Subject: Slide-out rails for our rack servers

Hello,

We build 1U and 2U servers for data centres and need a pair of sliding rails to go with them. Technicians must be able to draw a running server out of the rack, open it, or lift it off and fit another. We expect 50,000 pairs a year. This is a mid-priced product: cost counts, but not ahead of a server staying on its rails.

The racks are EIA-310, 19 inch. Hole columns are 465.1 mm apart, the posts leave 450 mm clear, and facing post sides are 660 to 860 mm apart. The rails screw on with M5 or M6 and stay within one unit, 44.45 mm. Closed, nothing may reach more than 920 mm behind the front posts. A pair should weigh no more than 3.5 kg.

Our chassis is 426 mm wide, ends 750 mm behind the front posts and weighs up to 35 kg, with its centre of mass 300 to 400 mm behind the front posts. Each side has three nail-head studs: shank 4 mm, 1.6 mm long under a head 6.5 mm across and 1 mm thick. Tell us where to put them.

The server must come out at least 620 mm, and sliding it should take no more than 50 N. Fully out, it must lock and stand a 400 N push, and it must not run off the end, even when pulled out at 0.4 m/s. Locks should free with a finger, at 25 N or less, and changing a server should need no tools on the rails. Pushed in, it should stay shut against a 20 N pull until its ears are fastened.

Our cable arm, 2 kg with cables, clips onto two 1.5 mm tongues. The fixed one is 22 mm wide with a 6 mm hole 8 mm from its end. The travelling one is 23 mm wide with an 11 x 4 mm slot centred 10 mm from its end.

The rooms are dry. Expect a few openings a year for ten years, with no maintenance.

Regards

## Design

**Twelve millimetres a side**

The posts leave 450 mm and the chassis takes 426, so each rail has 12 mm where it passes the rear posts. That governs the section. The worst load is 35 kg, or 172 N a rail, with its centre only 300 mm behind the posts. I will rate the pair at 40 kg.

Plain plastic sliders would be cheapest. Drawn out, though, the tipping moment presses the sliding faces with about 720 N a rail (worked out below). At a friction coefficient of 0.15 that is 108 N a rail against 50 N allowed for the pair, so the rails run on balls.

A two-member slide would be simple, but 620 mm of travel with 274 mm of overlap makes it 894 mm long. Starting 32 mm behind the posts it ends at 926 mm, past the limit before any cable arm mount. So there are three members.

Two ordinary slides back to back don't fit either. A raceway of 1.5 mm sheet round a 3 mm ball is 6.06 mm deep, and two make 12.1 mm. Instead the members nest, and each side of the intermediate member is one folded sheet with the outer balls in one hollow and the inner balls in the other. The stack is 1.5 mm web, 2 mm gap, 1.5 mm web, 5.6 mm gap and 1.2 mm web: 11.8 mm. The section is 41.4 mm high.

**Where the tipping moment goes**

The stroke is 700 mm, 290 in the outer stage and 410 in the inner. The outer stage has the longer lever, so it gets the longer overlap: 379 mm against 274. Its retainers are 350 mm long with ten balls close together at each end, and the centres of those groups are 299 mm apart. The load hangs 400 mm in front of the posts and the front group sits 76 mm behind them, so the moment is 172 N x 476 mm = 82 N m. The rear group takes 82 N m / 299 mm = 274 N upward and the front group 446 N downward. With the stroke split evenly the groups would stand 239 mm apart and the rear one would carry a quarter more.

The intermediate member has a section modulus of roughly 480 mm³ at the front group, which gives 170 MPa. S355 yields at 355, so 1.5 mm sheet carries the server there, though without the overload margin it needs. The outer member has higher local peaks, given below. The inner member is 1.2 mm, and its slotted sections have still to be worked out.

A loaded row spreads the walls and leaves the opposite row slack. The lips of the outer stage therefore curl 45 degrees past the balls' middle, reaching 0.5 mm over them.

**Getting a 35 kg server on**

The inner member could come off, be fixed to the chassis and be fed back into the rail. That means lining up two channels while holding 35 kg. I keep it in the rail and give it three open-topped slots, so the server is lowered in, rear studs first.

The rear slot is a J: the stud drops in at 525 mm and runs back 9 mm under the web, where it cannot lift once the server is level. It then sits 534 mm behind the front posts with the server home, the middle and front studs at 312 and 71 mm. The front one goes at mid-height of the rails' rack unit. The middle and rear seats are 3 mm higher than the front one, which leaves more web below the slots where the member bends most.

At the front a leaf of 0.8 mm stainless spring strip has a hole that the falling stud head drops into. A tab at the member's front end pulls the leaf away. Moving it 1 mm at the head, with the finger 66 mm from the root, takes about 4 N.

**Locks in the right order**

Going out, the intermediate member must come first. A TPU buffer on the inner member grips the intermediate member's rear pin, by an estimated 17 N, until that member reaches its stop. The same buffer cushions both ends of the inner stroke.

A pawl on the intermediate member then locks it to the outer member. While the inner member is home, a cam folded from its web holds the pawl's tooth 1.6 mm clear of the lock tabs. Once the inner member leaves, a spring swings the tooth in front of a tab, which it overlaps by 2.4 mm. If the intermediate member lags, the skewed tooth ratchets past.

At full stroke a second spring leaf drops 2.4 mm deep in front of a pin and props the inner member open. Pressed 30 mm from its root, it clears the pin at about 17 N. Pushing the server home cams the pawl out, and both members run in.

A TPU clip at the tail snaps into notches in the inner member and keeps the rail shut. A loaded tail can come home an estimated 1.9 mm low, so the clip's arms start 2.3 mm inside the walls they enter.

**Reaching the posts**

Both flanges have three 6.6 mm holes at 15.875 mm pitch. The front bracket is riveted on. The rear one slides on two M4 screws in 115 mm slots, which gives 111 mm of adjustment. One pair of screw holes would not cover the racks, so the outer web has seven tapped collars 31 mm apart. With the screws moved, the flanges span 645 to 880 mm. The collars make 2.8 mm of thread in a 1.5 mm web.

**Fifty thousand pairs**

This volume pays for progressive dies. Members, brackets and cable arm mounts are S355 sheet, zinc plated for dry rooms. The outer stage's stops, lock tabs and collars are formed from the flat webs, which saves separate pieces but needs bend radii of about one sheet thickness. The raceways are coined, not hardened, which a few openings a year may allow; the ten-year test has to show it.

Retainers and guide blocks are moulded acetal; clip and buffer are TPU of 50 Shore D. The pawl is C45. Its rivet and the stop pins are cold headed from soft steel so that they can be staked. Balls, plain rivets, screws and washers are bought.

**Building a rail**

1. Rivet catch, stop pin and cable arm carrier to the inner member and press the buffer on.
2. Lay in the inner retainers, greased, slide the intermediate member over and stake the retaining lugs.
3. Fit the front pin, then the pawl, its rivet, the rear pin and the spring. Rivet the latch on.
4. Rivet the front bracket to the outer member and stake the guide blocks in.
5. Feed in the outer retainers and the slide from the rear.
6. Rivet on the cable arm plate, which closes the rail, then the clip.
7. Screw on the rear bracket.

**Against the brief**

The model that follows still has the old members and clip. The changes to them asked for below must all be made before it is released.

- One rack unit: met, 43 mm at the flanges; the cable arm plate reaches at most 21.5 mm from mid-height.
- 450 mm posts, 426 mm chassis: met at nominal sizes only, with 0.2 mm a side at the posts. The tolerances of sheet, folds and chassis must be added up before release. A wider chassis won't fit.
- Post spacing: met, 645 to 880 mm.
- Length: met. The cable arm plate ends at 828 mm, and the rear flange never goes past 880.
- Mass: met, 2.75 kg a pair.
- Travel: met, 700 mm.
- 35 kg: missed under overload, otherwise to be tested. General stress is about half of yield, but at 40 kg I estimate local peaks near 400 MPa in the outer member's cold-worked bend. The rails won't bear 2.5 times that load, and the server's front sags about 16 mm. With people working beside a drawn-out server they must bear it: the members need a high-strength cold-forming steel that still takes the raceways' 1.5 mm bends, to be worked out and then tested at 2.5 times 40 kg. Such steel costs more and mostly wants wider bends. The walls spread as far as in S355, so the lips' hold on the balls has to be worked out too.
- 50 N sliding: missed at the closed end, where the clips need an estimated 60 to 100 N a pair. They need softer arms, and barbs shaped to go in and come out under 50 N yet hold 20 N; this has to be worked out with the tail level and with it 1.9 mm low. Free rolling is to be tested, together with the buffers' 34 N a pair.
- Staying shut: to be tested with the changed clip; the present one holds an estimated 30 N a pair.
- 400 N push when locked: to be tested. The catch sees 200 N x 4.2 mm / 1.5 mm³ = 560 MPa, within hard spring strip. With its tip free, though, the 46 mm leaf buckles near 130 N, so how well the intermediate web props the tip has to be worked out first.
- 0.4 m/s into the stop: to be tested. I estimate 1.1 kN a rail at 0.5 m/s, and the stop tab gives way at about 1.4 kN.
- Finger release: met by calculation, 17 N and 4 N.
- Server change without tools: met. Removing the rails takes a screwdriver.
- Cable arm: met, both tongues as given. The parts that stand up beside the chassis start at 755 mm, only 5 mm behind it. Its 20 N puts under 70 N on a carrier rivet.
- Ten years: to be tested. The end balls will dent the soft raceways slightly as they run in.
- Cost: not costed. Dies and pieces need pricing, with the new steel, before release.

One more weakness: a drawn-out rail without a server bends under about 30 N sideways. The chassis has to tie the two together, and during a server change it isn't there. This stays open: the members' sideways strength in the new steel must be settled for empty rails too.

design.py (build123d, millimetres) builds the pieces and their assembly, and ends with product, the parts list, where each made piece names the folder of its shop programs. Its other words: bodies: what moves as one, the first standing still; show: about six seconds of the product at work; stands: false if it is held, hung or bolted down; mounted: what a wall, door or bench holds; carries: the load of its use; yearly: how many are made in a year; spec: the ratings, loads, sizes and flows of such a product; tools: tool points with their payload.

FILE: design.py
"""Pair of three-member ball slides with drop-in slots, for a server in a 19 inch rack.

On a rail, x runs rearward from the front flange, y across the section, and z from the
back of the outer member toward the server. hand is the side (in y) of the rail's top edge.
"""
from math import cos, degrees, radians, sin, sqrt, tan

from build123d import *


LEFT, RIGHT = 1, -1

# Section of the three members
T, INNER_T = 1.5, 1.2  # T: outer and intermediate
MID_Z, TOP_Z = 3.5, 11.8  # both rails and a server of 426 pass between posts 450 apart
BALL, GROOVE_R, GROOVE_SLOPE, WALL_OFFSET, INNER_OFFSET = 3, 1.53, 30, 1.45, 1.55
OUTER_ROW_Y, OUTER_ROW_Z, INNER_ROW_Z = 17.65, 9.25, 6.95  # ball centres
WRAP, INNER_WRAP = 45, 35  # the lips curl so far round the balls, and hold the slack row of a loaded slide sideways
SLOPE = tan(radians(GROOVE_SLOPE))
GROOVE_CORNER, INNER_CORNER = [(GROOVE_R + t / 2) / cos(radians(GROOVE_SLOPE)) for t in (T, INNER_T)]
INNER_ROW_Y = OUTER_ROW_Y - 2 * GROOVE_CORNER + (OUTER_ROW_Z - INNER_ROW_Z) * SLOPE
MID_TOP, INNER_UNDER = MID_Z + T, TOP_Z - INNER_T
MID_WEB, INNER_WEB = MID_Z + T / 2, TOP_Z - INNER_T / 2
MID_TRAVEL, INNER_TRAVEL, GAP = 290, 410, 0.3
LUG_R, PIT_R, LUG_IN = 1.3, 1.1, 2  # lugs staked in the raceways

# Rack brackets: EIA-310 flanges, 1U, which lie between the front and the rear post
RACK_COLUMNS, SERVER_W = 465.1, 426
FRONT_T, REAR_T, BRACKET_R = 2, 1.5, 1.6
FLANGE_W, FLANGE_H, FLANGE_R = 43, 17, 4
RACK_PITCH, RACK_HOLE, RACK_HOLE_Z = 15.875, 6.6, TOP_Z - (RACK_COLUMNS - SERVER_W) / 2
FRONT_END, JOGGLE_X, JOGGLE_RUN = 113, 15, 4
SIGHT_X, SIGHT_HOLE = 9, 3.5
FRONT_RIVETS = [(x, y) for x in (42, 104) for y in (-12, 12)]
REAR_X, REAR_W, POST_SPACING = 462, 40, 717
REAR_RIBS = [dict(at=(587, y), l=190, w=3, h=1.2, down=True) for y in (-13, 13)]  # as long as the die embosses
SCREWS_X, ADJUST_IN, ADJUST_OUT = (572, 696), 10, 101
SCREW, SCREW_L, WASHER_T, COLLAR_H = 4, 5, 0.8, 1.3
# With the two screws in other holes of this row, the flanges span any posts from 645 to 880 apart
TAPS = [(SCREWS_X[1] - k * (SCREWS_X[1] - SCREWS_X[0]) / 4, 0) for k in range(7)]

# Outer member
OUTER_X, OUTER_END = 32, 735
STOP_X, STOP_Y, STOP_W, STOP_L = 250, -6, 12, 18
LOCKS_X, LOCK_TIP_Y, LOCK_W, LOCK_L, STEP_H = (294, 443), -3, 8, 9, MID_Z - T - GAP
WINDOW_X, WINDOW_L, WINDOW_W = 329, 15, 7
OUTER_HOLE_X, OUTER_HOLE = 390, 7
BLOCK_X, BLOCK_L, BLOCK_FIN = 42, 18, 1
PEG, PEG_PITCH, PEG_Z, PEG_HEAD, PEG_HEAD_H = 2, 7, 4.9, 3.2, 0.6
PEGS_X = BLOCK_X - PEG_PITCH / 2, BLOCK_X + PEG_PITCH / 2

# Intermediate member
MID_X, MID_END, NOTCH_L = 34, 701, 22  # its rear end and the notch
MID_STOP_W, MID_STOP_L = 7, 10

# Inner member: slots for the server's nail heads, shank 4 x 1.6, head 6.5 x 1
INNER_X, INNER_END = 38, 718
SLOTS_X, SLOT_W, J_RUN, MOUTH_DEPTH = (71, 312, 525), 4.4, 9, 2.8
SEATS_Y = 0, 3, 3  # high seats leave more web where the member bends most; the front one lies on the latch's middle line
FUNNELS = (9.2, 10.3, 10), (6, 10, 15), (6, 10, 15)  # y of throat and mouth, width of mouth; the front one grips its head before the latch does
INNER_HOLES_X, INNER_HOLE, OVAL_X, OVAL = (114, 292, 548), 4.5, 636, (10, 6)
CAM_X, CAM_L, CAM_Y, CAM_WINDOW = 588, 12, 6.6, (14.6, 8.6)
DETENT_X, DETENT_L, DETENT_Z = 714, 7, 9.2  # notches for the hold-in clip
INNER_RIB = dict(at=(689, 0), l=26, w=3, h=0.6, down=True)  # sunk, so that the server lies flat on the web

# A buffer on a pin of the inner member runs between two pins of the intermediate member
PIN, PIN_H, PIN_TAIL, PIN_LAND = 10, 3, 5, 0.4
BUFFER_W, BUFFER_H, CUSHION, JAW_L, JAW_GAP = 19.4, 5.2, 8, 8, 8
FRONT_PIN_X, PIN_STEP = 46, PIN + CUSHION
PIN_X = FRONT_PIN_X + INNER_TRAVEL + PIN_STEP
MID_PINS = [(FRONT_PIN_X, 0), (PIN_X + PIN_STEP, 0)]

# Rivets with the flat heads of DIN 7338: the solid ones are closed flush in a countersink
RIVET, SINK, HOLLOW_RIVET, HOLE_PLAY = 3, 4.8, 4, 0.1
SINK_DEPTH = (SINK - RIVET) / 2
LATCH_X, CATCH_X, LEAF_RIVETS_Y = 104, 398, (-4.5, 4.5)
CARRIER_RIVETS = [(668, 0), (710, 0)]
PLATE_RIVETS = [(x, y) for x in (716, 728) for y in (-9, 9)]
LEAF_RIVETS = [(x, y) for x in (LATCH_X, CATCH_X) for y in LEAF_RIVETS_Y]

# Latch and catch leaves under the inner web
LEAF_T, LEAF_R, ROOT_L, ROOT_W = 0.8, 3.2, 12, 18.6
LATCH_W, LATCH_HOLE, LATCH_DROP, LATCH_LIFT = 9, 6.9, 0.4, 3
FLARE_L, FLARE_Y, FLARE_RUN, TAB_W, TAB_RUN, TAB_DROP = 12, 6.1, 2.2, 14, 11, 7
CATCH_W, CATCH_KNEE, CATCH_SLOPE, CATCH_LIFT, LOCK_PLAY = 14, 406, 5.5, 3.5, 1

# Pawl, about its pivot, as the inner member holds it released
PIVOT_X, PIVOT, PIVOT_HEAD, PIVOT_HEAD_H = 645, 7, 10, 1.4
PAWL_T, PAWL_R, PAWL_PLAY, PAWL_SWING = 1.2, 1.8, 0.1, 3.7
PAWL_Z, PAWL_EDGE = MID_TOP + PAWL_PLAY, CAM_Y - INNER_T / 2
PAWL_REACH = PIVOT_X - (LOCKS_X[0] + MID_TRAVEL) + LOCK_PLAY
RELEASE, NOSE_Y = 1.6, -1  # the tooth clears the lock tabs also where the cam has sunk under a full server
TOOTH_Y, TOOTH_L, TOOTH_SKEW, FINGER_L = LOCK_TIP_Y - RELEASE, 8, 20, 5
TAIL_X, TAIL_Y, TAIL_W, TAIL_H = 25, -8, 3.5, 3.1
SPRING_X, SPRING_Y, SEAT_L, TONGUE_W, TONGUE_L = 5.5, 7.2, 11.2, 2.2, 2.5  # the spring runs beside the lock tabs
SPRING_D, SPRING_WIRE, SPRING_L, SPRING_FREE = 4, 0.5, 11.1, 16
SPRING_ENDS = Vector(PIVOT_X + SPRING_X, SPRING_Y, MID_WEB), Vector(PIVOT_X + SPRING_X + SEAT_L, SPRING_Y, PAWL_Z + PAWL_T / 2)

# Ball retainers, one a row, placed as with the rail closed
COMB_BALLS, IDLERS, BALL_PITCH, POCKET = 10, 3, 5, BALL + 0.1
COMB_L = COMB_BALLS * BALL_PITCH + 1
CAGE_ROD, CAGE_SPINE = [(1.1, 0.8), (1.06, -0.7), (0.45, -1.4)], [(0.45, -1.4), (0.4, -3)]  # half sections about the balls' centre
OUTER_CAGE_OUT, INNER_CAGE_OUT, CAGE_SPARE = BLOCK_X + BLOCK_L / 2, MID_X + LUG_IN + 1.2, 10
OUTER_CAGE_L = MID_END - MID_TRAVEL - OUTER_CAGE_OUT - CAGE_SPARE
INNER_CAGE_L = 175  # drawn out, it has the rear slot in its middle, where half the tipping moment is left
OUTER_CAGE_X, INNER_CAGE_X = OUTER_CAGE_OUT + MID_TRAVEL / 2, INNER_CAGE_OUT + INNER_TRAVEL / 2

# Hold-in clip on the cable arm plate
CLIP_X, CLIP_WINDOW, CLIP_FOOT, CLIP_KEY = 727.5, (9, 7), (11.8, 17), 5.8
CLIP_TOP, CLIP_H, CLIP_END, ARM_W, ARM_TIP_X, ARM_ROOT_X = 8.2, 4, 734, 5.5, MID_END + 2, 721.5
ARM_LEAD = 2.3  # the tips stand so far inside the inner member's walls, whose tail comes home low under a full server
BARB, BARB_SLOPE, BARB_Y = 1.3, 40, INNER_ROW_Y - GROOVE_R - INNER_T
CLIP_SEAT = T + (T + FRONT_T)  # its rivet has the grip of the bracket rivets

# Cable arm mounts
MOUNT_T = 1.5
PLATE_TANG_W, PLATE_STOP_W, PLATE_STOP_Z, PLATE_STOP_SLOPE = 32, 21, 6.5, 25
PLATE_W, PLATE_STEP_X, PLATE_STEP, PLATE_END, POINT_X = 38, 773, 2.5, 804, 828
EYE_X, EYE_Y, EYE_R, EYE_HOLE = 815, 4, 8, 6
POST_X, POST_W, POST_Y, POST_Z = 796, 22, 16.5, 32
POST_JOGGLE, POST_JOGGLE_Z, POST_HOLE, POST_HOLE_Z = 3, 10, 6, 24
PLATE_RIBS = [dict(at=(748, y), l=16, w=3, h=1) for y in (-12.5, 12.5)]
CARRIER_X, CARRIER_END, CARRIER_W = 661, 817, 19.6
EAR_X, EAR_W, EAR_Y, EAR_H = 766, 22, 11.5, 8  # the ears pass between the intermediate member's lips
PAD_X, PAD_RISE, PAD_SLOT_X, PAD_SLOT = 789, 4, 807, (11, 4)
CARRIER_HOLES_X, CARRIER_HOLE = (724, 755, 766), 3.5
CARRIER_RIB = dict(at=(740, 0), l=17, w=4, h=1)

PAIR_X, PAIR_Y = 810, 82

# Lanced tabs step by STEP_H and run on flat; angle 0 has the root toward -y
STEP_PULL = STEP_H * (sqrt(2) - 1)
OUTER_LANCES = [dict(at=(STOP_X + STEP_PULL - STOP_L / 2, STOP_Y), w=STOP_W, l=STOP_L, angle=270, h=STEP_H)] + [
    dict(at=(x + LOCK_W / 2, LOCK_TIP_Y - STEP_PULL + LOCK_L / 2), w=LOCK_W, l=LOCK_L, angle=180, h=STEP_H) for x in LOCKS_X]
MID_LANCE = dict(at=(STOP_X + MID_TRAVEL - STEP_PULL + MID_STOP_L / 2, TOOTH_Y - MID_STOP_W / 2),
                 w=MID_STOP_W, l=MID_STOP_L, angle=90, h=STEP_H, down=True)

# Countersinks: places, rivet, diameter at the face
OUTER_SINKS = PLATE_RIVETS, RIVET, SINK
MID_SINKS = [*MID_PINS, (PIVOT_X, 0)], PIN_TAIL, PIN_TAIL + 2 * (T - PIN_LAND)
INNER_SINKS = LEAF_RIVETS + CARRIER_RIVETS, RIVET, SINK
PIN_SINK = [(PIN_X, 0)], PIN_TAIL, PIN_TAIL + 2 * (INNER_T - PIN_LAND)


def bent(plane, points, t, radius):
    """Section of a sheet from the corners of its middle line; radius is inside, one for all or one a corner."""
    radii = radius if isinstance(radius, list) else [radius] * (len(points) - 2)
    start, *corners, end = points = [Vector(p) for p in points]
    with BuildSketch(plane) as section:
        with BuildLine():
            for corner, following, r in zip(corners, points[2:], radii):
                into, onward = (corner - start).normalized(), (following - corner).normalized()
                setback = (r + t / 2) * tan(radians(into.get_angle(onward)) / 2)
                flat = Line(start, corner - into * setback)
                start = TangentArc(flat @ 1, corner + onward * setback, tangent=into) @ 1
            Line(start, end)
        trace(line_width=t)
    return section.sketch


def channel(x, half, t, radii):
    """Section at x that is the same on both sides of y = 0."""
    return bent(Plane.YZ.offset(x), [(-y, z) for y, z in reversed(half)] + half, t, radii[::-1] + radii)


def curl(row_y, row_z, side, upward, t, wrap):
    """Corner and free edge of the raceway that lies outside (1) or inside (-1) the balls, and ends wrap past their middle."""
    r = GROOVE_R + t / 2
    points = [Vector(r, run).rotate(Axis.Z, wrap) for run in (-r * tan(radians(GROOVE_SLOPE + wrap) / 2), 0.1)]
    return [(row_y + side * p.X, row_z + upward * p.Y) for p in points]


def pierce(points, d):
    with Locations(*points):
        Cylinder(d / 2, 100, mode=Mode.SUBTRACT)


def sink(z, facing, points, rivet, d):
    """Countersunk rivet holes in the face at z, which looks up (1) or down (-1)."""
    with Locations(*[Plane((x, y, z), z_dir=(0, 0, facing)) for x, y in points]):
        CounterSinkHole((rivet + HOLE_PLAY) / 2, d / 2, T, 90)


def slot(at, length, width):
    with BuildSketch() as outline, Locations(at):
        SlotOverall(length, width)
    extrude(outline.sketch, 2 * TOP_Z, both=True, mode=Mode.SUBTRACT)


def lance(z, t, at, w, l, angle, h, down=False):
    """A tab cut on three sides from the web whose middle plane is at z."""
    place, step = Pos(*at, z) * Rot(Z=angle), -h if down else h
    with Locations(place):
        Box(w, l, t, mode=Mode.SUBTRACT)
    path = [(-l / 2 - 2, 0), (-l / 2, 0), (-l / 2 + h, step), (l / 2 - STEP_PULL, step)]
    extrude(place * bent(Plane.YZ, path, t, t), w / 2, both=True)


def rib(z, t, at, l, w, h, down=False):
    """An embossed rib that stands on the face at z."""
    up = -1 if down else 1
    for level, mode in (z, Mode.ADD), (z - up * t, Mode.SUBTRACT):
        with BuildSketch(Plane((*at, level), x_dir=(1, 0, 0), z_dir=(0, 0, up))) as foot:
            SlotOverall(l + 2 * h, w + 2 * h)
        extrude(foot.sketch, h, taper=45, mode=mode)


def lugs(x, row_y, row_z, side, t):
    """Stakes the raceways that lie outside (1) or inside (-1) the balls from behind; a retainer that has crept is pushed back by them."""
    for y, r, mode in (row_y + side * GROOVE_R, LUG_R, Mode.ADD), (row_y + side * (GROOVE_R + t), PIT_R, Mode.SUBTRACT):
        with Locations((x, -y, row_z), (x, y, row_z)):
            Sphere(r, rotation=(90, 0, 0), mode=mode)


def make_outer_member(drilled=True):
    groove, wall = curl(OUTER_ROW_Y, OUTER_ROW_Z, 1, 1, T, WRAP), OUTER_ROW_Y + WALL_OFFSET
    half = [(wall, T / 2), (wall, OUTER_ROW_Z - (GROOVE_CORNER - WALL_OFFSET) / SLOPE), *groove]
    with BuildPart() as member:
        extrude(channel(OUTER_X, half, T, [T, T, GROOVE_R]), OUTER_END - OUTER_X, dir=(1, 0, 0))
        pierce(FRONT_RIVETS, HOLLOW_RIVET + HOLE_PLAY)
        with BuildSketch(Plane.XY.offset(T)), Locations(*TAPS):
            Circle((SCREW + T) / 2)
        extrude(amount=COLLAR_H)
        pierce(TAPS, SCREW)
        pierce([(OUTER_HOLE_X, 0)], OUTER_HOLE)
        sink(0, -1, *OUTER_SINKS)
        slot((CLIP_X, 0), *CLIP_WINDOW)
        with BuildSketch(), Locations((WINDOW_X, 0)):
            RectangleRounded(WINDOW_L, WINDOW_W, 2)
        extrude(amount=T, mode=Mode.SUBTRACT)
        for tab in OUTER_LANCES:
            lance(T / 2, T, **tab)
        if drilled:
            with Locations(*[(x, 0, PEG_Z) for x in PEGS_X]):
                Cylinder((PEG + HOLE_PLAY) / 2, FLANGE_W, rotation=(90, 0, 0), mode=Mode.SUBTRACT)
    return member.part


def make_intermediate_member(hand, staked=True):
    inner_groove = (INNER_ROW_Y + GROOVE_CORNER, INNER_ROW_Z)
    outer_groove = curl(OUTER_ROW_Y, OUTER_ROW_Z, -1, 1, T, WRAP)
    half = [(inner_groove[0] - (INNER_ROW_Z - MID_WEB) * SLOPE, MID_WEB), inner_groove, *outer_groove]
    with BuildPart() as member:
        extrude(channel(MID_X, half, T, [GROOVE_R] * 3), MID_END - MID_X, dir=(1, 0, 0))
        # The rear nail head passes this notch when the rail is drawn out
        notch = Pos(SLOTS_X[2] - INNER_TRAVEL, hand * (INNER_ROW_Y + OUTER_ROW_Y) / 2, (INNER_ROW_Z + OUTER_ROW_Z) / 2)
        with Locations(notch * Rot(X=hand * GROOVE_SLOPE)):
            Box(NOTCH_L, 8, 8, align=(Align.CENTER, Align.CENTER, Align.MIN), mode=Mode.SUBTRACT)
        sink(MID_Z, -1, *MID_SINKS)
        with BuildSketch(Plane((PIVOT_X, 0, MID_Z))):  # windows for the pawl's tooth, spring and tail
            with Locations((-PAWL_REACH - TOOTH_L - 0.5, TOOTH_Y)):
                RectangleRounded(TOOTH_L + FINGER_L + 2, 12, 1, align=(Align.MIN, Align.CENTER))
            with Locations((SPRING_X, SPRING_Y)):
                RectangleRounded(SEAT_L + 2, SPRING_D + 1.3, 0.3, align=(Align.MIN, Align.CENTER))
                SlotOverall(2 * TONGUE_L, TONGUE_W, mode=Mode.SUBTRACT)
            with Locations((TAIL_X - 3, TAIL_Y - (TAIL_X + PAWL_T / 2) * sin(radians(PAWL_SWING)))):
                RectangleRounded(FINGER_L + 4.5, TAIL_W + 2.5, 0.6, align=(Align.MIN, Align.MIN))
        extrude(amount=T, mode=Mode.SUBTRACT)
        lance(MID_WEB, T, **MID_LANCE)
        if staked:
            lugs(MID_X + LUG_IN, INNER_ROW_Y, INNER_ROW_Z, 1, T)
            lugs(MID_END - LUG_IN, OUTER_ROW_Y, OUTER_ROW_Z, -1, T)
    return member.part


def make_inner_member(hand, staked=True, mouth_depth=MOUTH_DEPTH):
    groove, wall = curl(INNER_ROW_Y, INNER_ROW_Z, -1, -1, INNER_T, INNER_WRAP), INNER_ROW_Y - INNER_OFFSET
    half = [(wall, INNER_WEB), (wall, INNER_ROW_Z + (INNER_CORNER - INNER_OFFSET) / SLOPE), *groove]
    cam_root = CAM_Y + 2 * INNER_T
    cam = [(cam_root + 1, INNER_WEB), (CAM_Y, INNER_WEB), (CAM_Y, MID_TOP + GAP)]
    with BuildPart() as member:
        extrude(channel(INNER_X, half, INNER_T, [INNER_T, INNER_T, GROOVE_R]), INNER_END - INNER_X, dir=(1, 0, 0))
        with BuildSketch(Plane.XY.offset(TOP_Z)):
            for at, seat, (throat, mouth, w) in zip(SLOTS_X, SEATS_Y, FUNNELS):
                side = [(SLOT_W / 2, hand * seat), (SLOT_W / 2, hand * throat), (w / 2, hand * mouth), (w / 2, hand * OUTER_ROW_Y)]
                with Locations((at, 0)):
                    Polygon((side + [(-x, y) for x, y in reversed(side)])[::hand], align=None)
                with Locations((at, hand * seat)):
                    Circle(SLOT_W / 2)
            with Locations((SLOTS_X[2] + J_RUN / 2, hand * SEATS_Y[2])):
                SlotCenterToCenter(J_RUN, SLOT_W)
            with Locations((CAM_X + CAM_L / 2, cam_root)):
                RectangleRounded(*CAM_WINDOW, 0.6, align=(Align.CENTER, Align.MAX))
        extrude(amount=-mouth_depth, mode=Mode.SUBTRACT)
        extrude(bent(Plane.YZ.offset(CAM_X), cam, INNER_T, INNER_T), CAM_L, dir=(1, 0, 0))
        with Locations((DETENT_X, 0, DETENT_Z)):
            Box(DETENT_L, FLANGE_W, DETENT_Z, align=(Align.MAX, Align.CENTER, Align.MAX), mode=Mode.SUBTRACT)
        pierce([(x, 0) for x in INNER_HOLES_X], INNER_HOLE)
        slot((OVAL_X, 0), *OVAL)
        sink(TOP_Z, 1, *INNER_SINKS)
        sink(TOP_Z, 1, *PIN_SINK)
        rib(INNER_UNDER, INNER_T, **INNER_RIB)
        if staked:
            lugs(INNER_CAGE_OUT + INNER_TRAVEL + INNER_CAGE_L + CAGE_SPARE, INNER_ROW_Y, INNER_ROW_Z, -1, INNER_T)
    return member.part


def ball_places(length, idlers=0):
    """The balls stand close at both ends of their retainer, where they take the tipping moment; idlers stand evenly between."""
    comb = [BALL + k * BALL_PITCH for k in range(COMB_BALLS)]
    between = [comb[-1] + (k + 1) * (length - 2 * comb[-1]) / (idlers + 1) for k in range(idlers)]
    return [Pos(x) for x in comb + between + [length - x for x in reversed(comb)]]


def retainer(length, spines, idlers=0):
    # A rod with a comb at each end: the hollow teeth close round each ball, so that none drops out sideways
    with BuildPart() as cage:
        for half, x, run in [(CAGE_ROD, 0, length)] + [(CAGE_SPINE, *spine) for spine in spines]:
            with BuildSketch(Plane.YZ.offset(x)):
                Polygon([(-y, z) for y, z in half] + half[::-1], align=None)
            extrude(amount=run, dir=(1, 0, 0))
        with Locations(*ball_places(length, idlers)):
            Cylinder(POCKET / 2, POCKET, mode=Mode.SUBTRACT)
    return cage.part


def make_outer_retainer():
    """Its spine runs under the idlers, which keep the rod from bowing out of the open raceway."""
    return retainer(OUTER_CAGE_L, [(0, OUTER_CAGE_L)], IDLERS)


def make_inner_retainer():
    """The rear nail head passes between its two spines."""
    return retainer(INNER_CAGE_L, [(0, COMB_L), (INNER_CAGE_L - COMB_L, COMB_L)])

def rack_flange(x):
    """Rounds the corners of the flange at x and pierces its three holes: EIA-310, 1U."""
    with BuildSketch(Plane.YZ.offset(x)) as cut:
        with Locations((0, -FLANGE_H)):
            Rectangle(FLANGE_W, 6, align=(Align.CENTER, Align.MIN))
            RectangleRounded(FLANGE_W, FLANGE_H, FLANGE_R, align=(Align.CENTER, Align.MIN), mode=Mode.SUBTRACT)
        with Locations((0, RACK_HOLE_Z)), GridLocations(RACK_PITCH, 0, 3, 1):
            Circle(RACK_HOLE / 2)
    extrude(cut.sketch, FRONT_T, both=True, mode=Mode.SUBTRACT)

def make_front_bracket():
    m = FRONT_T / 2
    path = [(m, -FLANGE_H), (m, m), (JOGGLE_X, m), (JOGGLE_X + JOGGLE_RUN, -m), (FRONT_END, -m)]
    with BuildPart() as bracket:
        extrude(bent(Plane.XZ, path, FRONT_T, BRACKET_R), FLANGE_W / 2, both=True)
        fillet(bracket.edges().filter_by(Axis.Z).group_by(Axis.X)[-1], 2)
        rack_flange(m)
        pierce(FRONT_RIVETS, HOLLOW_RIVET + HOLE_PLAY)
        pierce([(SIGHT_X, 0)], SIGHT_HOLE)
    return bracket.part


def make_rear_bracket():
    m = REAR_T / 2
    with BuildPart() as bracket:
        path = [(POST_SPACING - 8, -m), (POST_SPACING - m, -m), (POST_SPACING - m, -FLANGE_H)]
        extrude(bent(Plane.XZ, path, REAR_T, 0.8 * REAR_T), FLANGE_W / 2, both=True)
        with BuildSketch(), Locations((REAR_X, 0)):
            RectangleRounded(POST_SPACING - REAR_X - 5, REAR_W, 2, align=(Align.MIN, Align.CENTER))
        extrude(amount=-REAR_T)
        for x in SCREWS_X:
            slot((x + (ADJUST_IN - ADJUST_OUT) / 2, 0), ADJUST_IN + ADJUST_OUT + SCREW, SCREW + 0.4)
        for bead in REAR_RIBS:
            rib(-REAR_T, REAR_T, **bead)
        rack_flange(POST_SPACING - m)
    return bracket.part


def make_cable_arm_plate(hand):
    """Its upturned front tab is the closed stop of the intermediate member; the post takes the arm's support pin."""
    web, tang, edge, root = T + MOUNT_T / 2, PLATE_TANG_W / 2, PLATE_W / 2, POST_Y - 2 * MOUNT_T
    x0, x1, x2 = MID_END + 3 * MOUNT_T, OUTER_END + 1, POST_X - POST_W / 2 - 3
    outline = [(x0, -tang), (x1, -tang), (x1 + 4, -edge), (x2, -edge), (x2, 1 - root), (x2 + POST_W + 6, 1 - root),
               (x2 + POST_W + 6, -edge), (POINT_X, -edge), (POINT_X, 4 - edge), (EYE_X, -EYE_R), (EYE_X, EYE_Y + EYE_R),
               (PLATE_END + 1, EYE_Y + EYE_R), (PLATE_END, edge + PLATE_STEP), (PLATE_STEP_X + 2, edge + PLATE_STEP),
               (PLATE_STEP_X - 2, edge), (x1 + 4, edge), (x1, tang), (x0, tang)]
    foot, knee = MOUNT_T / 2 - POST_Y, T + 2 * MOUNT_T
    post = [(2 - root, web), (foot, web), (foot, POST_JOGGLE_Z), (foot - POST_JOGGLE, POST_JOGGLE_Z + POST_JOGGLE), (foot - POST_JOGGLE, POST_Z)]
    stop = [(x0 + 1, web), (MID_END + MOUNT_T / 2, web), (MID_END + MOUNT_T / 2, PLATE_STOP_Z)]
    with BuildPart() as plate:
        with BuildSketch(Plane.XY.offset(T)) as flat:
            Polygon(outline, align=None)
            fillet(flat.vertices(), 1.2)
            with Locations((EYE_X, EYE_Y)):
                Circle(EYE_R)
                Circle(EYE_HOLE / 2, mode=Mode.SUBTRACT)
        extrude(amount=MOUNT_T)
        extrude(bent(Plane.XZ, stop, MOUNT_T, MOUNT_T), PLATE_STOP_W / 2, both=True)
        # The inner member's walls pass over the tab's sloped shoulders
        with BuildSketch(Plane.YZ.offset(MID_END)), Locations((0, knee)):
            Rectangle(PLATE_STOP_W, PLATE_STOP_Z - knee, align=(Align.CENTER, Align.MIN))
            Trapezoid(PLATE_STOP_W, PLATE_STOP_Z - knee, PLATE_STOP_SLOPE, align=(Align.CENTER, Align.MIN), mode=Mode.SUBTRACT)
        extrude(amount=MOUNT_T, mode=Mode.SUBTRACT)
        extrude(bent(Plane.YZ.offset(POST_X), post, MOUNT_T, MOUNT_T), POST_W / 2, both=True)
        fillet(plate.edges().filter_by(Axis.Y).group_by(Axis.Z)[-1], 5)
        with Locations((POST_X, -POST_Y, POST_HOLE_Z)):
            Cylinder(POST_HOLE / 2, 20, rotation=(90, 0, 0), mode=Mode.SUBTRACT)
        pierce(PLATE_RIVETS, RIVET + HOLE_PLAY)
        pierce([(CLIP_X, 0)], HOLLOW_RIVET + HOLE_PLAY)
        for bead in PLATE_RIBS:
            rib(T + MOUNT_T, MOUNT_T, **bead)
    return plate.part if hand == LEFT else plate.part.mirror(Plane.XZ)


def make_cable_arm_carrier():
    """The cable arm's clip slides over the raised pad and between the ears."""
    web, ear, tang = INNER_UNDER - MOUNT_T / 2, EAR_Y + MOUNT_T / 2, CARRIER_W / 2
    neck_x = EAR_X - EAR_W / 2 - 3
    side = [(CARRIER_X, tang), (INNER_END + 1, tang), (INNER_END + 12, EAR_Y), (neck_x - 4, EAR_Y), (neck_x, tang), (EAR_X, tang)]
    step = [(EAR_X, web), (PAD_X, web), (PAD_X + PAD_RISE, web + PAD_RISE), (PAD_SLOT_X, web + PAD_RISE)]
    with BuildPart() as carrier:
        extrude(channel(EAR_X, [(ear, web), (ear, web + EAR_H)], MOUNT_T, [MOUNT_T]), EAR_W / 2, both=True)
        fillet(carrier.edges().filter_by(Axis.Y).group_by(Axis.Z)[-1], EAR_H - 2.5)
        with BuildSketch(Plane.XY.offset(INNER_UNDER)) as flat:
            Polygon([(x, -y) for x, y in side] + side[::-1], align=None)
            fillet(flat.vertices(), 2)
        extrude(amount=-MOUNT_T)
        extrude(bent(Plane.XZ, step, MOUNT_T, MOUNT_T), tang, both=True)
        with BuildSketch(Plane.XY.offset(INNER_UNDER + PAD_RISE)), Locations((CARRIER_END, 0)):
            RectangleRounded(CARRIER_END - PAD_X - PAD_RISE - 2, 2 * EAR_Y, 2.5, align=(Align.MAX, Align.CENTER))
        extrude(amount=-MOUNT_T)
        slot((PAD_SLOT_X, 0), *PAD_SLOT)
        slot(INNER_RIB["at"], INNER_RIB["l"] + 2, INNER_RIB["w"] + 2)
        pierce(CARRIER_RIVETS, RIVET + HOLE_PLAY)
        pierce([(x, 0) for x in CARRIER_HOLES_X], CARRIER_HOLE)
        rib(INNER_UNDER, MOUNT_T, **CARRIER_RIB)
    return carrier.part


def leaf_root(x):
    with BuildSketch(Plane.XY.offset(INNER_UNDER)) as root, Locations((x, 0)):
        RectangleRounded(ROOT_L, ROOT_W, 2)
    extrude(root.sketch, -LEAF_T)
    pierce([(x, y) for y in LEAF_RIVETS_Y], RIVET + HOLE_PLAY)


def make_latch():
    # The falling nail head lifts a flared edge and drops into the hole; a fingertip behind the tab,
    # which stands out of the channel's front end, frees it
    root, x = INNER_UNDER - LEAF_T / 2, LATCH_X - ROOT_L / 2
    z, knee = root - LATCH_DROP, INNER_X - 1
    path = [(knee + 6, z), (x - 5, z), (x - 2, root), (LATCH_X, root)]
    tab = [(knee - TAB_RUN, z - TAB_DROP), (knee, z), (knee + 8, z)]
    flare = [(FLARE_Y, z), (FLARE_Y + FLARE_RUN, z - FLARE_RUN)]
    with BuildPart() as leaf:
        extrude(bent(Plane.XZ, tab, LEAF_T, LEAF_R), TAB_W / 2, both=True)
        fillet(leaf.edges().filter_by(lambda e: abs(e.length - LEAF_T) < 0.01).sort_by(Axis.X)[:2], 4)
        extrude(bent(Plane.XZ, path, LEAF_T, LEAF_R), LATCH_W / 2, both=True)
        extrude(channel(SLOTS_X[0], flare, LEAF_T, [LEAF_R]), FLARE_L / 2, both=True)
        leaf_root(LATCH_X)
        pierce([(SLOTS_X[0], 0)], LATCH_HOLE)
    return leaf.part


def make_catch():
    # The front pin of the intermediate member lifts the slope; the tip drops in before it and props the rail open
    z, tip = INNER_UNDER - LEAF_T / 2, FRONT_PIN_X - PIN / 2 + INNER_TRAVEL - LOCK_PLAY
    path = [(CATCH_X, z), (CATCH_KNEE, z), (tip, z - (tip - CATCH_KNEE) * tan(radians(CATCH_SLOPE)))]
    with BuildPart() as leaf:
        extrude(bent(Plane.XZ, path, LEAF_T, LEAF_R), CATCH_W / 2, both=True)
        leaf_root(CATCH_X)
    return leaf.part


def make_pawl():
    # The skewed tooth ratchets past the outer member's tabs, and its finger under the web keeps it from lifting out;
    # the inner member cams the nose aside, and the tail stops the swing
    tooth, m, depth = Pos(-PAWL_REACH, TOOTH_Y) * Rot(Z=TOOTH_SKEW), PAWL_T / 2, PAWL_Z - T - GAP
    heel, toe = [tuple((tooth * Pos(x, PAWL_R + 0.5)).position)[:2] for x in (2, -TOOTH_L - 1.5)]
    seat, rim = SPRING_X + SEAT_L, SPRING_Y + SPRING_D / 2 + GAP
    outline = [toe, heel, (8 - PAWL_REACH, -PAWL_EDGE), (PAWL_EDGE, -PAWL_EDGE), (2 * PAWL_EDGE, TAIL_Y), (TAIL_X - 4, TAIL_Y),
               (TAIL_X - 4, rim), (seat, rim), (seat, PAWL_EDGE - 1.5), (PAWL_EDGE, PAWL_EDGE - 1.5), (2, PAWL_EDGE),
               (-PAWL_REACH, PAWL_EDGE), (toe[0] - 2, NOSE_Y)]
    with BuildPart() as pawl:
        with BuildSketch() as flat:
            Polygon(outline, align=None)
            fillet(flat.vertices(), 0.6)
            with Locations((seat, SPRING_Y)):
                SlotOverall(2 * TONGUE_L, TONGUE_W)
            Circle(PIVOT / 2 + PAWL_PLAY, mode=Mode.SUBTRACT)
        extrude(amount=PAWL_T)
        extrude(tooth * bent(Plane.YZ, [(PAWL_R + 1, m), (-m, m), (-m, -depth)], PAWL_T, PAWL_R), TOOTH_L, dir=-Plane(tooth).x_dir)
        with Locations(tooth * Pos(-TOOTH_L, 0, -depth)):
            Box(FINGER_L, PAWL_T, MID_Z - T - 2 * GAP, align=(Align.MAX, Align.MAX, Align.MIN))
        tail = [(seat, m), (TAIL_X, m), (TAIL_X, -TAIL_H)]
        extrude(bent(Plane.XZ.offset(-TAIL_Y), tail, PAWL_T, PAWL_R), TAIL_W, dir=(0, 1, 0))
    return pawl.part


def turned(outline):
    with BuildPart() as piece:
        with BuildSketch(Plane.XZ):
            Polygon(outline, align=None)
        revolve()
    return piece.part


STAKED_TAIL = [(0, -INNER_T), (PIN_TAIL / 2 + INNER_T - PIN_LAND, -INNER_T), (PIN_TAIL / 2, -PIN_LAND)]


def pivot_outline(tail):
    # Shoulder rivet above the given tail
    neck, top = PAWL_T + 2 * PAWL_PLAY, PAWL_T + 2 * PAWL_PLAY + PIVOT_HEAD_H
    return [*tail, (PIN_TAIL / 2, 0), (PIVOT / 2, 0), (PIVOT / 2, neck), (PIVOT_HEAD / 2, neck),
            (PIVOT_HEAD / 2, top - 0.3), (PIVOT_HEAD / 2 - 0.3, top), (0, top)]


def make_pawl_rivet():
    return turned(pivot_outline(STAKED_TAIL))


def pin_outline(tail):
    # Low, wide pin above the given tail
    return [*tail, (PIN_TAIL / 2, 0), (PIN / 2, 0), (PIN / 2, PIN_H - 0.3), (PIN / 2 - 0.3, PIN_H), (0, PIN_H)]


def make_stop_pin():
    return turned(pin_outline(STAKED_TAIL))


def make_buffer():
    # TPU of 50 Shore D, about its pin. It cushions both ends of the inner member's stroke; its jaws
    # hold the rear pin, so the intermediate member is drawn out first
    end, throat = PIN_STEP + JAW_L, PIN_STEP + sqrt(PIN ** 2 - JAW_GAP ** 2) / 2 + 0.5
    mouth = [(PIN_STEP, JAW_GAP / 2), (throat, JAW_GAP / 2), (end + 1, PIN / 2 + 2)]
    with BuildPart() as buffer:
        with BuildSketch():
            with Locations((end, 0)):
                RectangleRounded(end + PIN_STEP - PIN / 2, BUFFER_W, 2, align=(Align.MAX, Align.CENTER))
            with Locations((PIN_STEP, 0)):
                Circle(PIN / 2, mode=Mode.SUBTRACT)
            Polygon([(x, -y) for x, y in mouth] + mouth[::-1], align=None, mode=Mode.SUBTRACT)
        extrude(amount=BUFFER_H, dir=(0, 0, -1))
        Cylinder(PIN / 2 - 0.1, 2 * PIN_H, mode=Mode.SUBTRACT)
    return buffer.part


def make_hold_in_clip():
    # TPU of 50 Shore D. Its barbs snap into the notches of the inner member's walls and keep the rail shut
    # with about 15 N; its foot is keyed on two of the plate's rivet heads
    arm, run = BARB_Y - GAP, 1 / tan(radians(BARB_SLOPE))
    crest = DETENT_X - BARB * run
    side = [(ARM_ROOT_X, arm - ARM_W), (ARM_TIP_X, arm - ARM_W + 1), (ARM_TIP_X, BARB_Y - ARM_LEAD),
            (crest - GAP, BARB_Y + BARB), (crest, BARB_Y + BARB), (DETENT_X + GAP * run, arm), (CLIP_END, arm)]
    with BuildPart() as clip:
        with BuildSketch(Plane.XY.offset(CLIP_TOP)) as top:
            Polygon([(x, -y) for x, y in side] + side[::-1], align=None)
            fillet(top.vertices().filter_by_position(Axis.X, ARM_ROOT_X, CLIP_END), 1.5)
        extrude(amount=-CLIP_H)
        with BuildSketch(Plane.XY.offset(CLIP_TOP - CLIP_H)):
            with Locations((CLIP_X, 0)):
                RectangleRounded(*CLIP_FOOT, 1.5)
            with Locations(*PLATE_RIVETS[2:]):
                Circle(CLIP_KEY / 2, mode=Mode.SUBTRACT)
        extrude(amount=T + MOUNT_T - CLIP_TOP + CLIP_H)
        with Locations((CLIP_X, 0, CLIP_TOP)):
            CounterBoreHole((HOLLOW_RIVET + HOLE_PLAY) / 2, HOLLOW_RIVET, CLIP_TOP - CLIP_SEAT)
    return clip.part


def make_flush_rivet(grip):
    return turned([(0, -grip - 0.8), (2.75, -grip - 0.8), (2.75, -grip), (RIVET / 2, -grip), (RIVET / 2, -SINK_DEPTH), (SINK / 2, 0), (0, 0)])


def make_hollow_rivet():
    r, grip = HOLLOW_RIVET / 2, T + FRONT_T
    return turned([(0, -1), (1.4, -1), (1.4, -grip - 0.5), (2.8, -grip - 0.5), (2.8, -grip), (r, -grip), (r, 0), (3.75, 0), (3.75, 1), (0, 1)])


def guide_block(peg_l, head_h=0):
    """Its bead lies in the outer raceway, about x, and stops the retainer; the intermediate member runs clear of its flat face."""
    drop, back = OUTER_ROW_Z - PEG_Z, WALL_OFFSET - T / 2
    with BuildPart() as block:
        Cylinder(BALL / 2 - 0.05, BLOCK_L, rotation=(0, 90, 0))
        split(bisect_by=Plane.XZ.offset(BLOCK_FIN - back), keep=Keep.BOTTOM)
        with BuildSketch(Plane.XZ.offset(-back)):
            Rectangle(BLOCK_L, drop + PEG - 0.2, align=(Align.CENTER, Align.MAX))
        extrude(amount=BLOCK_FIN)
        for start, d, length in [(back, PEG, peg_l)] + [(back + peg_l, PEG_HEAD, head_h)] * bool(head_h):
            with BuildSketch(Plane.XZ.offset(-start)), Locations((0, -drop)), GridLocations(PEG_PITCH, 0, 2, 1):
                Circle(d / 2)
            extrude(amount=-length)
    return block.part


def make_guide_block():
    """Its pegs are heat-staked outside the wall."""
    return guide_block(T, PEG_HEAD_H)


def make_spring():
    r = SPRING_D / 2
    return turned([(r - SPRING_WIRE, 0), (r, 0), (r, SPRING_L), (r - SPRING_WIRE, SPRING_L)])


def make_screw():
    tip, head = [(0, -SCREW_L), (1.55, -SCREW_L), (SCREW / 2, 0.5 - SCREW_L), (SCREW / 2, 0)], [(3.8, 0), (3.8, 0.35), (3.45, 0.9), (1.55, 2.2), (0, 2.2)]
    with BuildPart() as screw:
        add(turned(tip + head))
        with BuildSketch(Plane.XY.offset(2.2)):
            RegularPolygon(1.25, 6, major_radius=False)
        extrude(amount=-1.3, mode=Mode.SUBTRACT)
    return screw.part


def make_washer():
    return turned([(2.15, 0), (4.5, 0), (4.5, WASHER_T), (2.15, WASHER_T)])


RAILS = [Pos(-PAIR_X / 2, -PAIR_Y / 2, FLANGE_H), Pos(PAIR_X / 2, PAIR_Y / 2, FLANGE_H) * Rot(Z=180)]
FLIP = Rot(X=180)
OUTER_CAGES = [Pos(OUTER_CAGE_X, y, OUTER_ROW_Z) for y in (-OUTER_ROW_Y, OUTER_ROW_Y)]
INNER_CAGES = [Pos(INNER_CAGE_X, y, INNER_ROW_Z) * FLIP for y in (-INNER_ROW_Y, INNER_ROW_Y)]
ROWS = [[cage * place for place in ball_places(OUTER_CAGE_L, IDLERS)] for cage in OUTER_CAGES] + [
    [cage * place for place in ball_places(INNER_CAGE_L)] for cage in INNER_CAGES]


def on_both(piece, *places):
    return [rail * place * piece for rail in RAILS for place in places or [Pos()]]


if __name__ == "__main__":
    left, right = RAILS
    blocks = [Pos(BLOCK_X) * Rot(Z=turn) * Pos(0, OUTER_ROW_Y, OUTER_ROW_Z) for turn in (0, 180)]
    seat, pawl_seat = SPRING_ENDS
    spring = Plane((seat + pawl_seat) / 2, z_dir=pawl_seat - seat).offset(-SPRING_L / 2).location
    assembly = Compound(children=[
        *on_both(make_outer_member()),  # Outer member
        left * make_intermediate_member(LEFT),  # Left intermediate member-1
        right * make_intermediate_member(RIGHT),  # Right intermediate member-1
        left * make_inner_member(LEFT),  # Left inner member-1
        right * make_inner_member(RIGHT),  # Right inner member-1
        *on_both(make_front_bracket()),  # Front bracket
        *on_both(make_rear_bracket()),  # Rear bracket
        left * make_cable_arm_plate(LEFT),  # Left cable arm plate-1
        right * make_cable_arm_plate(RIGHT),  # Right cable arm plate-1
        *on_both(make_cable_arm_carrier()),  # Cable arm carrier
        *on_both(make_outer_retainer(), *OUTER_CAGES),  # Outer retainer
        *on_both(make_inner_retainer(), *INNER_CAGES),  # Inner retainer
        *on_both(Sphere(BALL / 2), *sum(ROWS, [])),  # Ball
        *on_both(make_guide_block(), *blocks),  # Guide block
        *on_both(make_buffer(), Pos(PIN_X, 0, INNER_UNDER)),  # Buffer
        *on_both(make_hold_in_clip()),  # Hold-in clip
        *on_both(make_latch()),  # Latch
        *on_both(make_catch()),  # Catch
        *on_both(make_pawl(), Pos(PIVOT_X, 0, PAWL_Z)),  # Pawl
        *on_both(make_pawl_rivet(), Pos(PIVOT_X, 0, MID_TOP)),  # Pawl rivet
        *on_both(make_spring(), spring),  # Pawl spring
        *on_both(make_hollow_rivet(), *[Pos(*p, T) for p in FRONT_RIVETS]),  # Bracket rivet
        *on_both(make_hollow_rivet(), Pos(CLIP_X, 0, CLIP_SEAT)),  # Clip rivet
        *on_both(make_stop_pin(), Pos(PIN_X, 0, INNER_UNDER) * FLIP, *[Pos(*p, MID_TOP) for p in MID_PINS]),  # Stop pin
        *on_both(make_flush_rivet(INNER_T + LEAF_T), *[Pos(*p, TOP_Z) for p in LEAF_RIVETS]),  # Leaf rivet
        *on_both(make_flush_rivet(INNER_T + MOUNT_T), *[Pos(*p, TOP_Z) for p in CARRIER_RIVETS]),  # Carrier rivet
        *on_both(make_flush_rivet(T + MOUNT_T), *[Pos(*p) * FLIP for p in PLATE_RIVETS]),  # Plate rivet
        *on_both(make_washer(), *[Pos(x, 0, -REAR_T) * FLIP for x in SCREWS_X]),  # Washer
        *on_both(make_screw(), *[Pos(x, 0, -REAR_T - WASHER_T) * FLIP for x in SCREWS_X]),  # Screw
    ])


def made(name, material="structural steel S355", finish="zinc steel", **more):
    return {name: {"folder": name.lower().replace(" ", "_").replace("-", "_"), "material": material, "finish": finish, **more}}

def rivet(name, size):
    return {name: {"bought": size, "material": "steel", "finish": "zinc steel", "set": True}}


def copies(name, side, count):
    """Names of a piece's copies on one rail (0 left, 1 right), which has count of them."""
    return [f"{name}-{side * count + k + 1}" for k in range(count)]

def rail(side):
    """Bodies, joins, joints and order of assembly of one rail."""
    hand, n = ("left", "right")[side], side + 1
    outer, front, rear, carrier, latch, catch, pawl, pivot, spring, buffer, clip, clip_rivet = [f"{name}-{n}" for name in (
        "Outer member", "Front bracket", "Rear bracket", "Cable arm carrier", "Latch", "Catch", "Pawl", "Pawl rivet", "Pawl spring",
        "Buffer", "Hold-in clip", "Clip rivet")]
    mid, inner, plate = [f"{hand.title()} {name}-1" for name in ("intermediate member", "inner member", "cable arm plate")]
    blocks, screws, washers, outer_cages, inner_cages, carrier_rivets = [copies(name, side, 2) for name in (
        "Guide block", "Screw", "Washer", "Outer retainer", "Inner retainer", "Carrier rivet")]
    front_rivets, leaf_rivets, plate_rivets = [copies(name, side, 4) for name in ("Bracket rivet", "Leaf rivet", "Plate rivet")]
    pin, front_pin, rear_pin = copies("Stop pin", side, 3)
    names = iter(copies("Ball", side, sum(map(len, ROWS))))
    cages, balls = outer_cages + inner_cages, [[next(names) for _ in places] for places in ROWS]
    staked = [(front_rivets, outer, front), (plate_rivets, outer, plate), (blocks, outer), ([clip_rivet], plate, clip),
              ([pivot, front_pin, rear_pin], mid), ([pin], inner), (carrier_rivets, inner, carrier),
              (leaf_rivets[:2], inner, latch), (leaf_rivets[2:], inner, catch)]
    inner_set, latch_set = [inner, catch, carrier, pin, buffer, *leaf_rivets[2:], *carrier_rivets], [latch, *leaf_rivets[:2]]
    mid_set, inner_rows = [mid, front_pin, rear_pin, pivot, spring], inner_cages + balls[2] + balls[3]
    MID, INNER, PAWL, REAR, CATCH, LATCH = [f"{hand} {name}" for name in ("intermediate", "inner", "pawl", "rear bracket", "catch", "latch")]
    way = -1 if side else 1
    back, out, across, counter, up, down = [way, 0, 0], [-way, 0, 0], [0, way, 0], [0, -way, 0], [0, 0, 1], [0, 0, -1]

    def at(*point):
        return list((RAILS[side] * Pos(*point)).position)

    def slide(name, on, travel):
        return {"name": name, "type": "slide", "on": on, "moves": name, "at": at(STOP_X, 0, INNER_ROW_Z), "axis": out, "range": [0, travel]}

    def put(names, way, travel=20, **more):
        return {"put": names if isinstance(names, list) else [names], "from": way, "travel": travel, **more}

    def drawn(names, far):
        return {name: [-way * far, 0, 0] for name in names}

    def row(k, on, drive, travel, fixed, moving, stop, open_side):
        CAGE, FIRST, (first, *rest), rolls = f"{hand} retainer {k + 1}", f"{hand} ball {k + 1}", balls[k], {"friction": True, "planet": True}
        return {
            "bodies": {CAGE: [cages[k], *rest], FIRST: [first]},
            "joints": [slide(CAGE, on, travel / 2),
                       {"name": FIRST, "type": "hinge", "on": CAGE, "moves": FIRST, "at": at(*ROWS[k][0].position), "axis": up if k % 2 else down}],
            "stops": [{"joint": CAGE, "at": travel / 2, "between": [cages[k], stop]}],
            "couples": [{"follows": CAGE, "drive": drive, "ratio": 0.5, "between": [first, fixed], **rolls},
                        {"follows": FIRST, "drive": drive, "ratio": -degrees(1 / BALL), "between": [first, moving], **rolls}],
            "order": [{"group": cages[k] + " with balls", "steps": [{"put": [cages[k]]}, put(balls[k], open_side)]}]}

    ajar = drawn([*inner_set, *latch_set, *mid_set, pawl, *inner_rows], 120)
    opened = drawn(inner_set, INNER_TRAVEL) | drawn(inner_rows, INNER_TRAVEL / 2)
    drawn_back = drawn([*mid_set, pawl], -INNER_TRAVEL) | drawn(inner_rows, -INNER_TRAVEL / 2)
    members = {
        "bodies": {MID: mid_set, INNER: inner_set + latch_set, PAWL: [pawl], REAR: [rear]},
        "joins": [[buffer, pin, "press"]] + [[a, b, "stake"] for rivets, *sheets in staked for a in rivets for b in sheets],
        "joints": [
            slide(MID, "frame", MID_TRAVEL) | {"holds_by": [clip, inner]},
            # A finger lifts the catch only to close the rail; on the way out the front pin lifts it
            slide(INNER, MID, INNER_TRAVEL) | {"after": {CATCH: CATCH_LIFT}, "holds_by": [buffer, rear_pin]},
            # At 0 the cam holds the pawl; it has a degree more of free swing that nothing uses
            {"name": PAWL, "type": "hinge", "on": MID, "moves": PAWL, "at": at(PIVOT_X, 0, MID_TOP), "axis": down, "range": [0, PAWL_SWING]},
            {"name": REAR, "type": "slide", "on": "frame", "moves": REAR, "at": at(SCREWS_X[0], 0, 0), "axis": back,
             "range": [-ADJUST_IN, ADJUST_OUT], "holds_by": [washers[0], rear]}],
        "stops": [
            {"joint": MID, "at": 0, "between": [mid, plate]}, {"joint": MID, "at": MID_TRAVEL, "between": [mid, outer]},
            {"joint": INNER, "at": 0, "between": [buffer, rear_pin]}, {"joint": INNER, "at": INNER_TRAVEL, "between": [buffer, front_pin]},
            {"joint": PAWL, "at": PAWL_SWING, "between": [pawl, mid]},
            {"joint": REAR, "at": -ADJUST_IN, "between": [rear, screws[0]]}, {"joint": REAR, "at": ADJUST_OUT, "between": [rear, screws[0]]}],
        "limbs": [
            {"name": CATCH, "of": catch, "box": [[CATCH_KNEE, -ROOT_W, 0], [PIN_X, ROOT_W, TOP_Z]],
             "at": at(CATCH_KNEE, 0, INNER_UNDER - LEAF_T / 2), "axis": counter, "range": [0, CATCH_LIFT]},
            {"name": LATCH, "of": latch, "box": [[0, -ROOT_W, 0], [LATCH_X - ROOT_L / 2, ROOT_W, TOP_Z]], "after": {INNER: INNER_TRAVEL},
             "at": at(LATCH_X - ROOT_L / 2, 0, INNER_UNDER - LEAF_T / 2), "axis": counter, "range": [0, LATCH_LIFT]}],
        "bends": [[buffer, rear_pin], [clip, inner]],
        "followers": [{"joint": PAWL, "between": [pawl, outer, inner], "toward": 1}],
        "springs": [{"copy": spring, "from": [MID, at(*SPRING_ENDS[0])], "to": [PAWL, at(*SPRING_ENDS[1])]}]}
    order = [
        {"group": MID, "steps": [
            {"put": [inner]}, put([catch, carrier, pin], down), put([buffer, *leaf_rivets[2:], *carrier_rivets], down),
            put(f"@{inner_cages[0]} with balls", counter), put(f"@{inner_cages[1]} with balls", across),
            put(mid, back, 800, aside=drawn(inner_rows, INNER_TRAVEL / 2)),
            put(front_pin, up, aside=drawn(inner_set, -30) | drawn(inner_rows, -15)),
            {"put": [pawl], "path": [[way * FINGER_L, 0, 0], [0, 0, 20]], "aside": opened},
            put([pivot, rear_pin], up, aside=opened), put(spring, up, aside=opened),
            put(latch, out, 90), put(leaf_rivets[:2], down, aside=drawn_back)]},
        put(outer, up), put(front, down), put(front_rivets, up), put(blocks[0], counter, 5), put(blocks[1], across, 5),
        *[put(f"@{cage} with balls", back, 560) for cage in outer_cages], put("@" + MID, back, 810),
        put(plate, up, aside=ajar), put(plate_rivets, up, aside=ajar),
        {"put": [clip], "path": [[0, 0, INNER_UNDER - MOUNT_T - CLIP_TOP], [way * 130, 0, 0]]}, put(clip_rivet, up, aside=ajar),
        put(rear, down), put(washers, down), put(screws, down)]
    return merged(members, *[row(k, "frame", MID, MID_TRAVEL, outer, mid, blocks[1 - k], up) for k in (0, 1)],
                  *[row(k, MID, INNER, INNER_TRAVEL, mid, inner, mid, down) for k in (2, 3)], {"order": order})


def merged(*parts):
    whole = {}
    for key, value in [item for part in parts for item in part.items()]:
        whole[key] = whole.get(key, {}) | value if key == "bodies" else whole.get(key, []) + value
    return whole


def together(seconds, **moves):
    return {"move": {f"{hand} {joint}": to for hand in ("left", "right") for joint, to in moves.items()}, "seconds": seconds}


ACETAL, TPU = ("acetal (POM)", "black plastic"), ("TPU", "black plastic")
product = {
    "name": "Sliding server rack rail pair",
    "yearly": 50000,
    "pieces": {
        **made("Outer member"), **made("Left intermediate member", set=True), **made("Right intermediate member", set=True),
        **made("Left inner member", set=True), **made("Right inner member", set=True), **made("Front bracket"), **made("Rear bracket"),
        **made("Left cable arm plate"), **made("Right cable arm plate"), **made("Cable arm carrier"),
        **made("Outer retainer", *ACETAL), **made("Inner retainer", *ACETAL), **made("Guide block", *ACETAL, set=True),
        **made("Hold-in clip", *TPU), **made("Buffer", *TPU),
        **made("Latch", "stainless spring steel 301", "stainless steel", flexible=True),
        **made("Catch", "stainless spring steel 301", "stainless steel", flexible=True),
        **made("Pawl", "steel C45"), **made("Pawl spring", "stainless steel 304", "stainless steel"),
        **made("Pawl rivet", "cold-heading steel C10C", set=True), **made("Stop pin", "cold-heading steel C10C", set=True),
        "Ball": {"bought": f"BALL {BALL}"},
        **rivet("Bracket rivet", "semi-tubular rivet DIN 7338 B 4x6"), **rivet("Clip rivet", "semi-tubular rivet DIN 7338 B 4x6"),
        **rivet("Leaf rivet", "flat-head solid rivet 3x3"), **rivet("Carrier rivet", "flat-head solid rivet 3x3.5"),
        **rivet("Plate rivet", "flat-head solid rivet 3x4"),
        "Screw": {"bought": f"ISO7380 M{SCREW}x{SCREW_L}", "finish": "zinc steel"}, "Washer": {"bought": f"ISO7089 M{SCREW}"}},
    **merged({"bodies": {"frame": ["Outer member-1", "Outer member-2"]}}, rail(0), rail(1)),
    "stands": False,
    "mounted": ["Front bracket-1", "Front bracket-2", "Rear bracket-1", "Rear bracket-2"],
    "carries": [{"on": ["Left inner member-1", "Right inner member-1"], "newtons": 400, "way": [0, -1, 0]}],
    "show": [
        together(1, intermediate=MID_TRAVEL), together(1, inner=INNER_TRAVEL - 38),
        together(0.2, inner=INNER_TRAVEL - PIN - 8, catch=CATCH_LIFT), together(0.2, inner=INNER_TRAVEL), together(0.2, catch=0),
        together(0.3, latch=LATCH_LIFT), together(0.3, latch=0), together(0.3, catch=CATCH_LIFT),
        together(1, inner=0), together(1, intermediate=0, catch=0)],
    "spec": {
        "rated_kg": 40, "grams": 2750,
        "loads": [{"joint": "left inner", "newtons": 250}, {"joint": "left intermediate", "newtons": 250}],
        "mates": [["Front bracket-1", "rack 19 rail"], ["Rear bracket-1", "rack 19 rail"]],
        # The server is drawn out until the rails lock, and lifted off with both latches pulled
        "swap": {"pull": [-1, 0, 0], "grip": "Latch-1", "release": "left latch", "tools": False}},
}
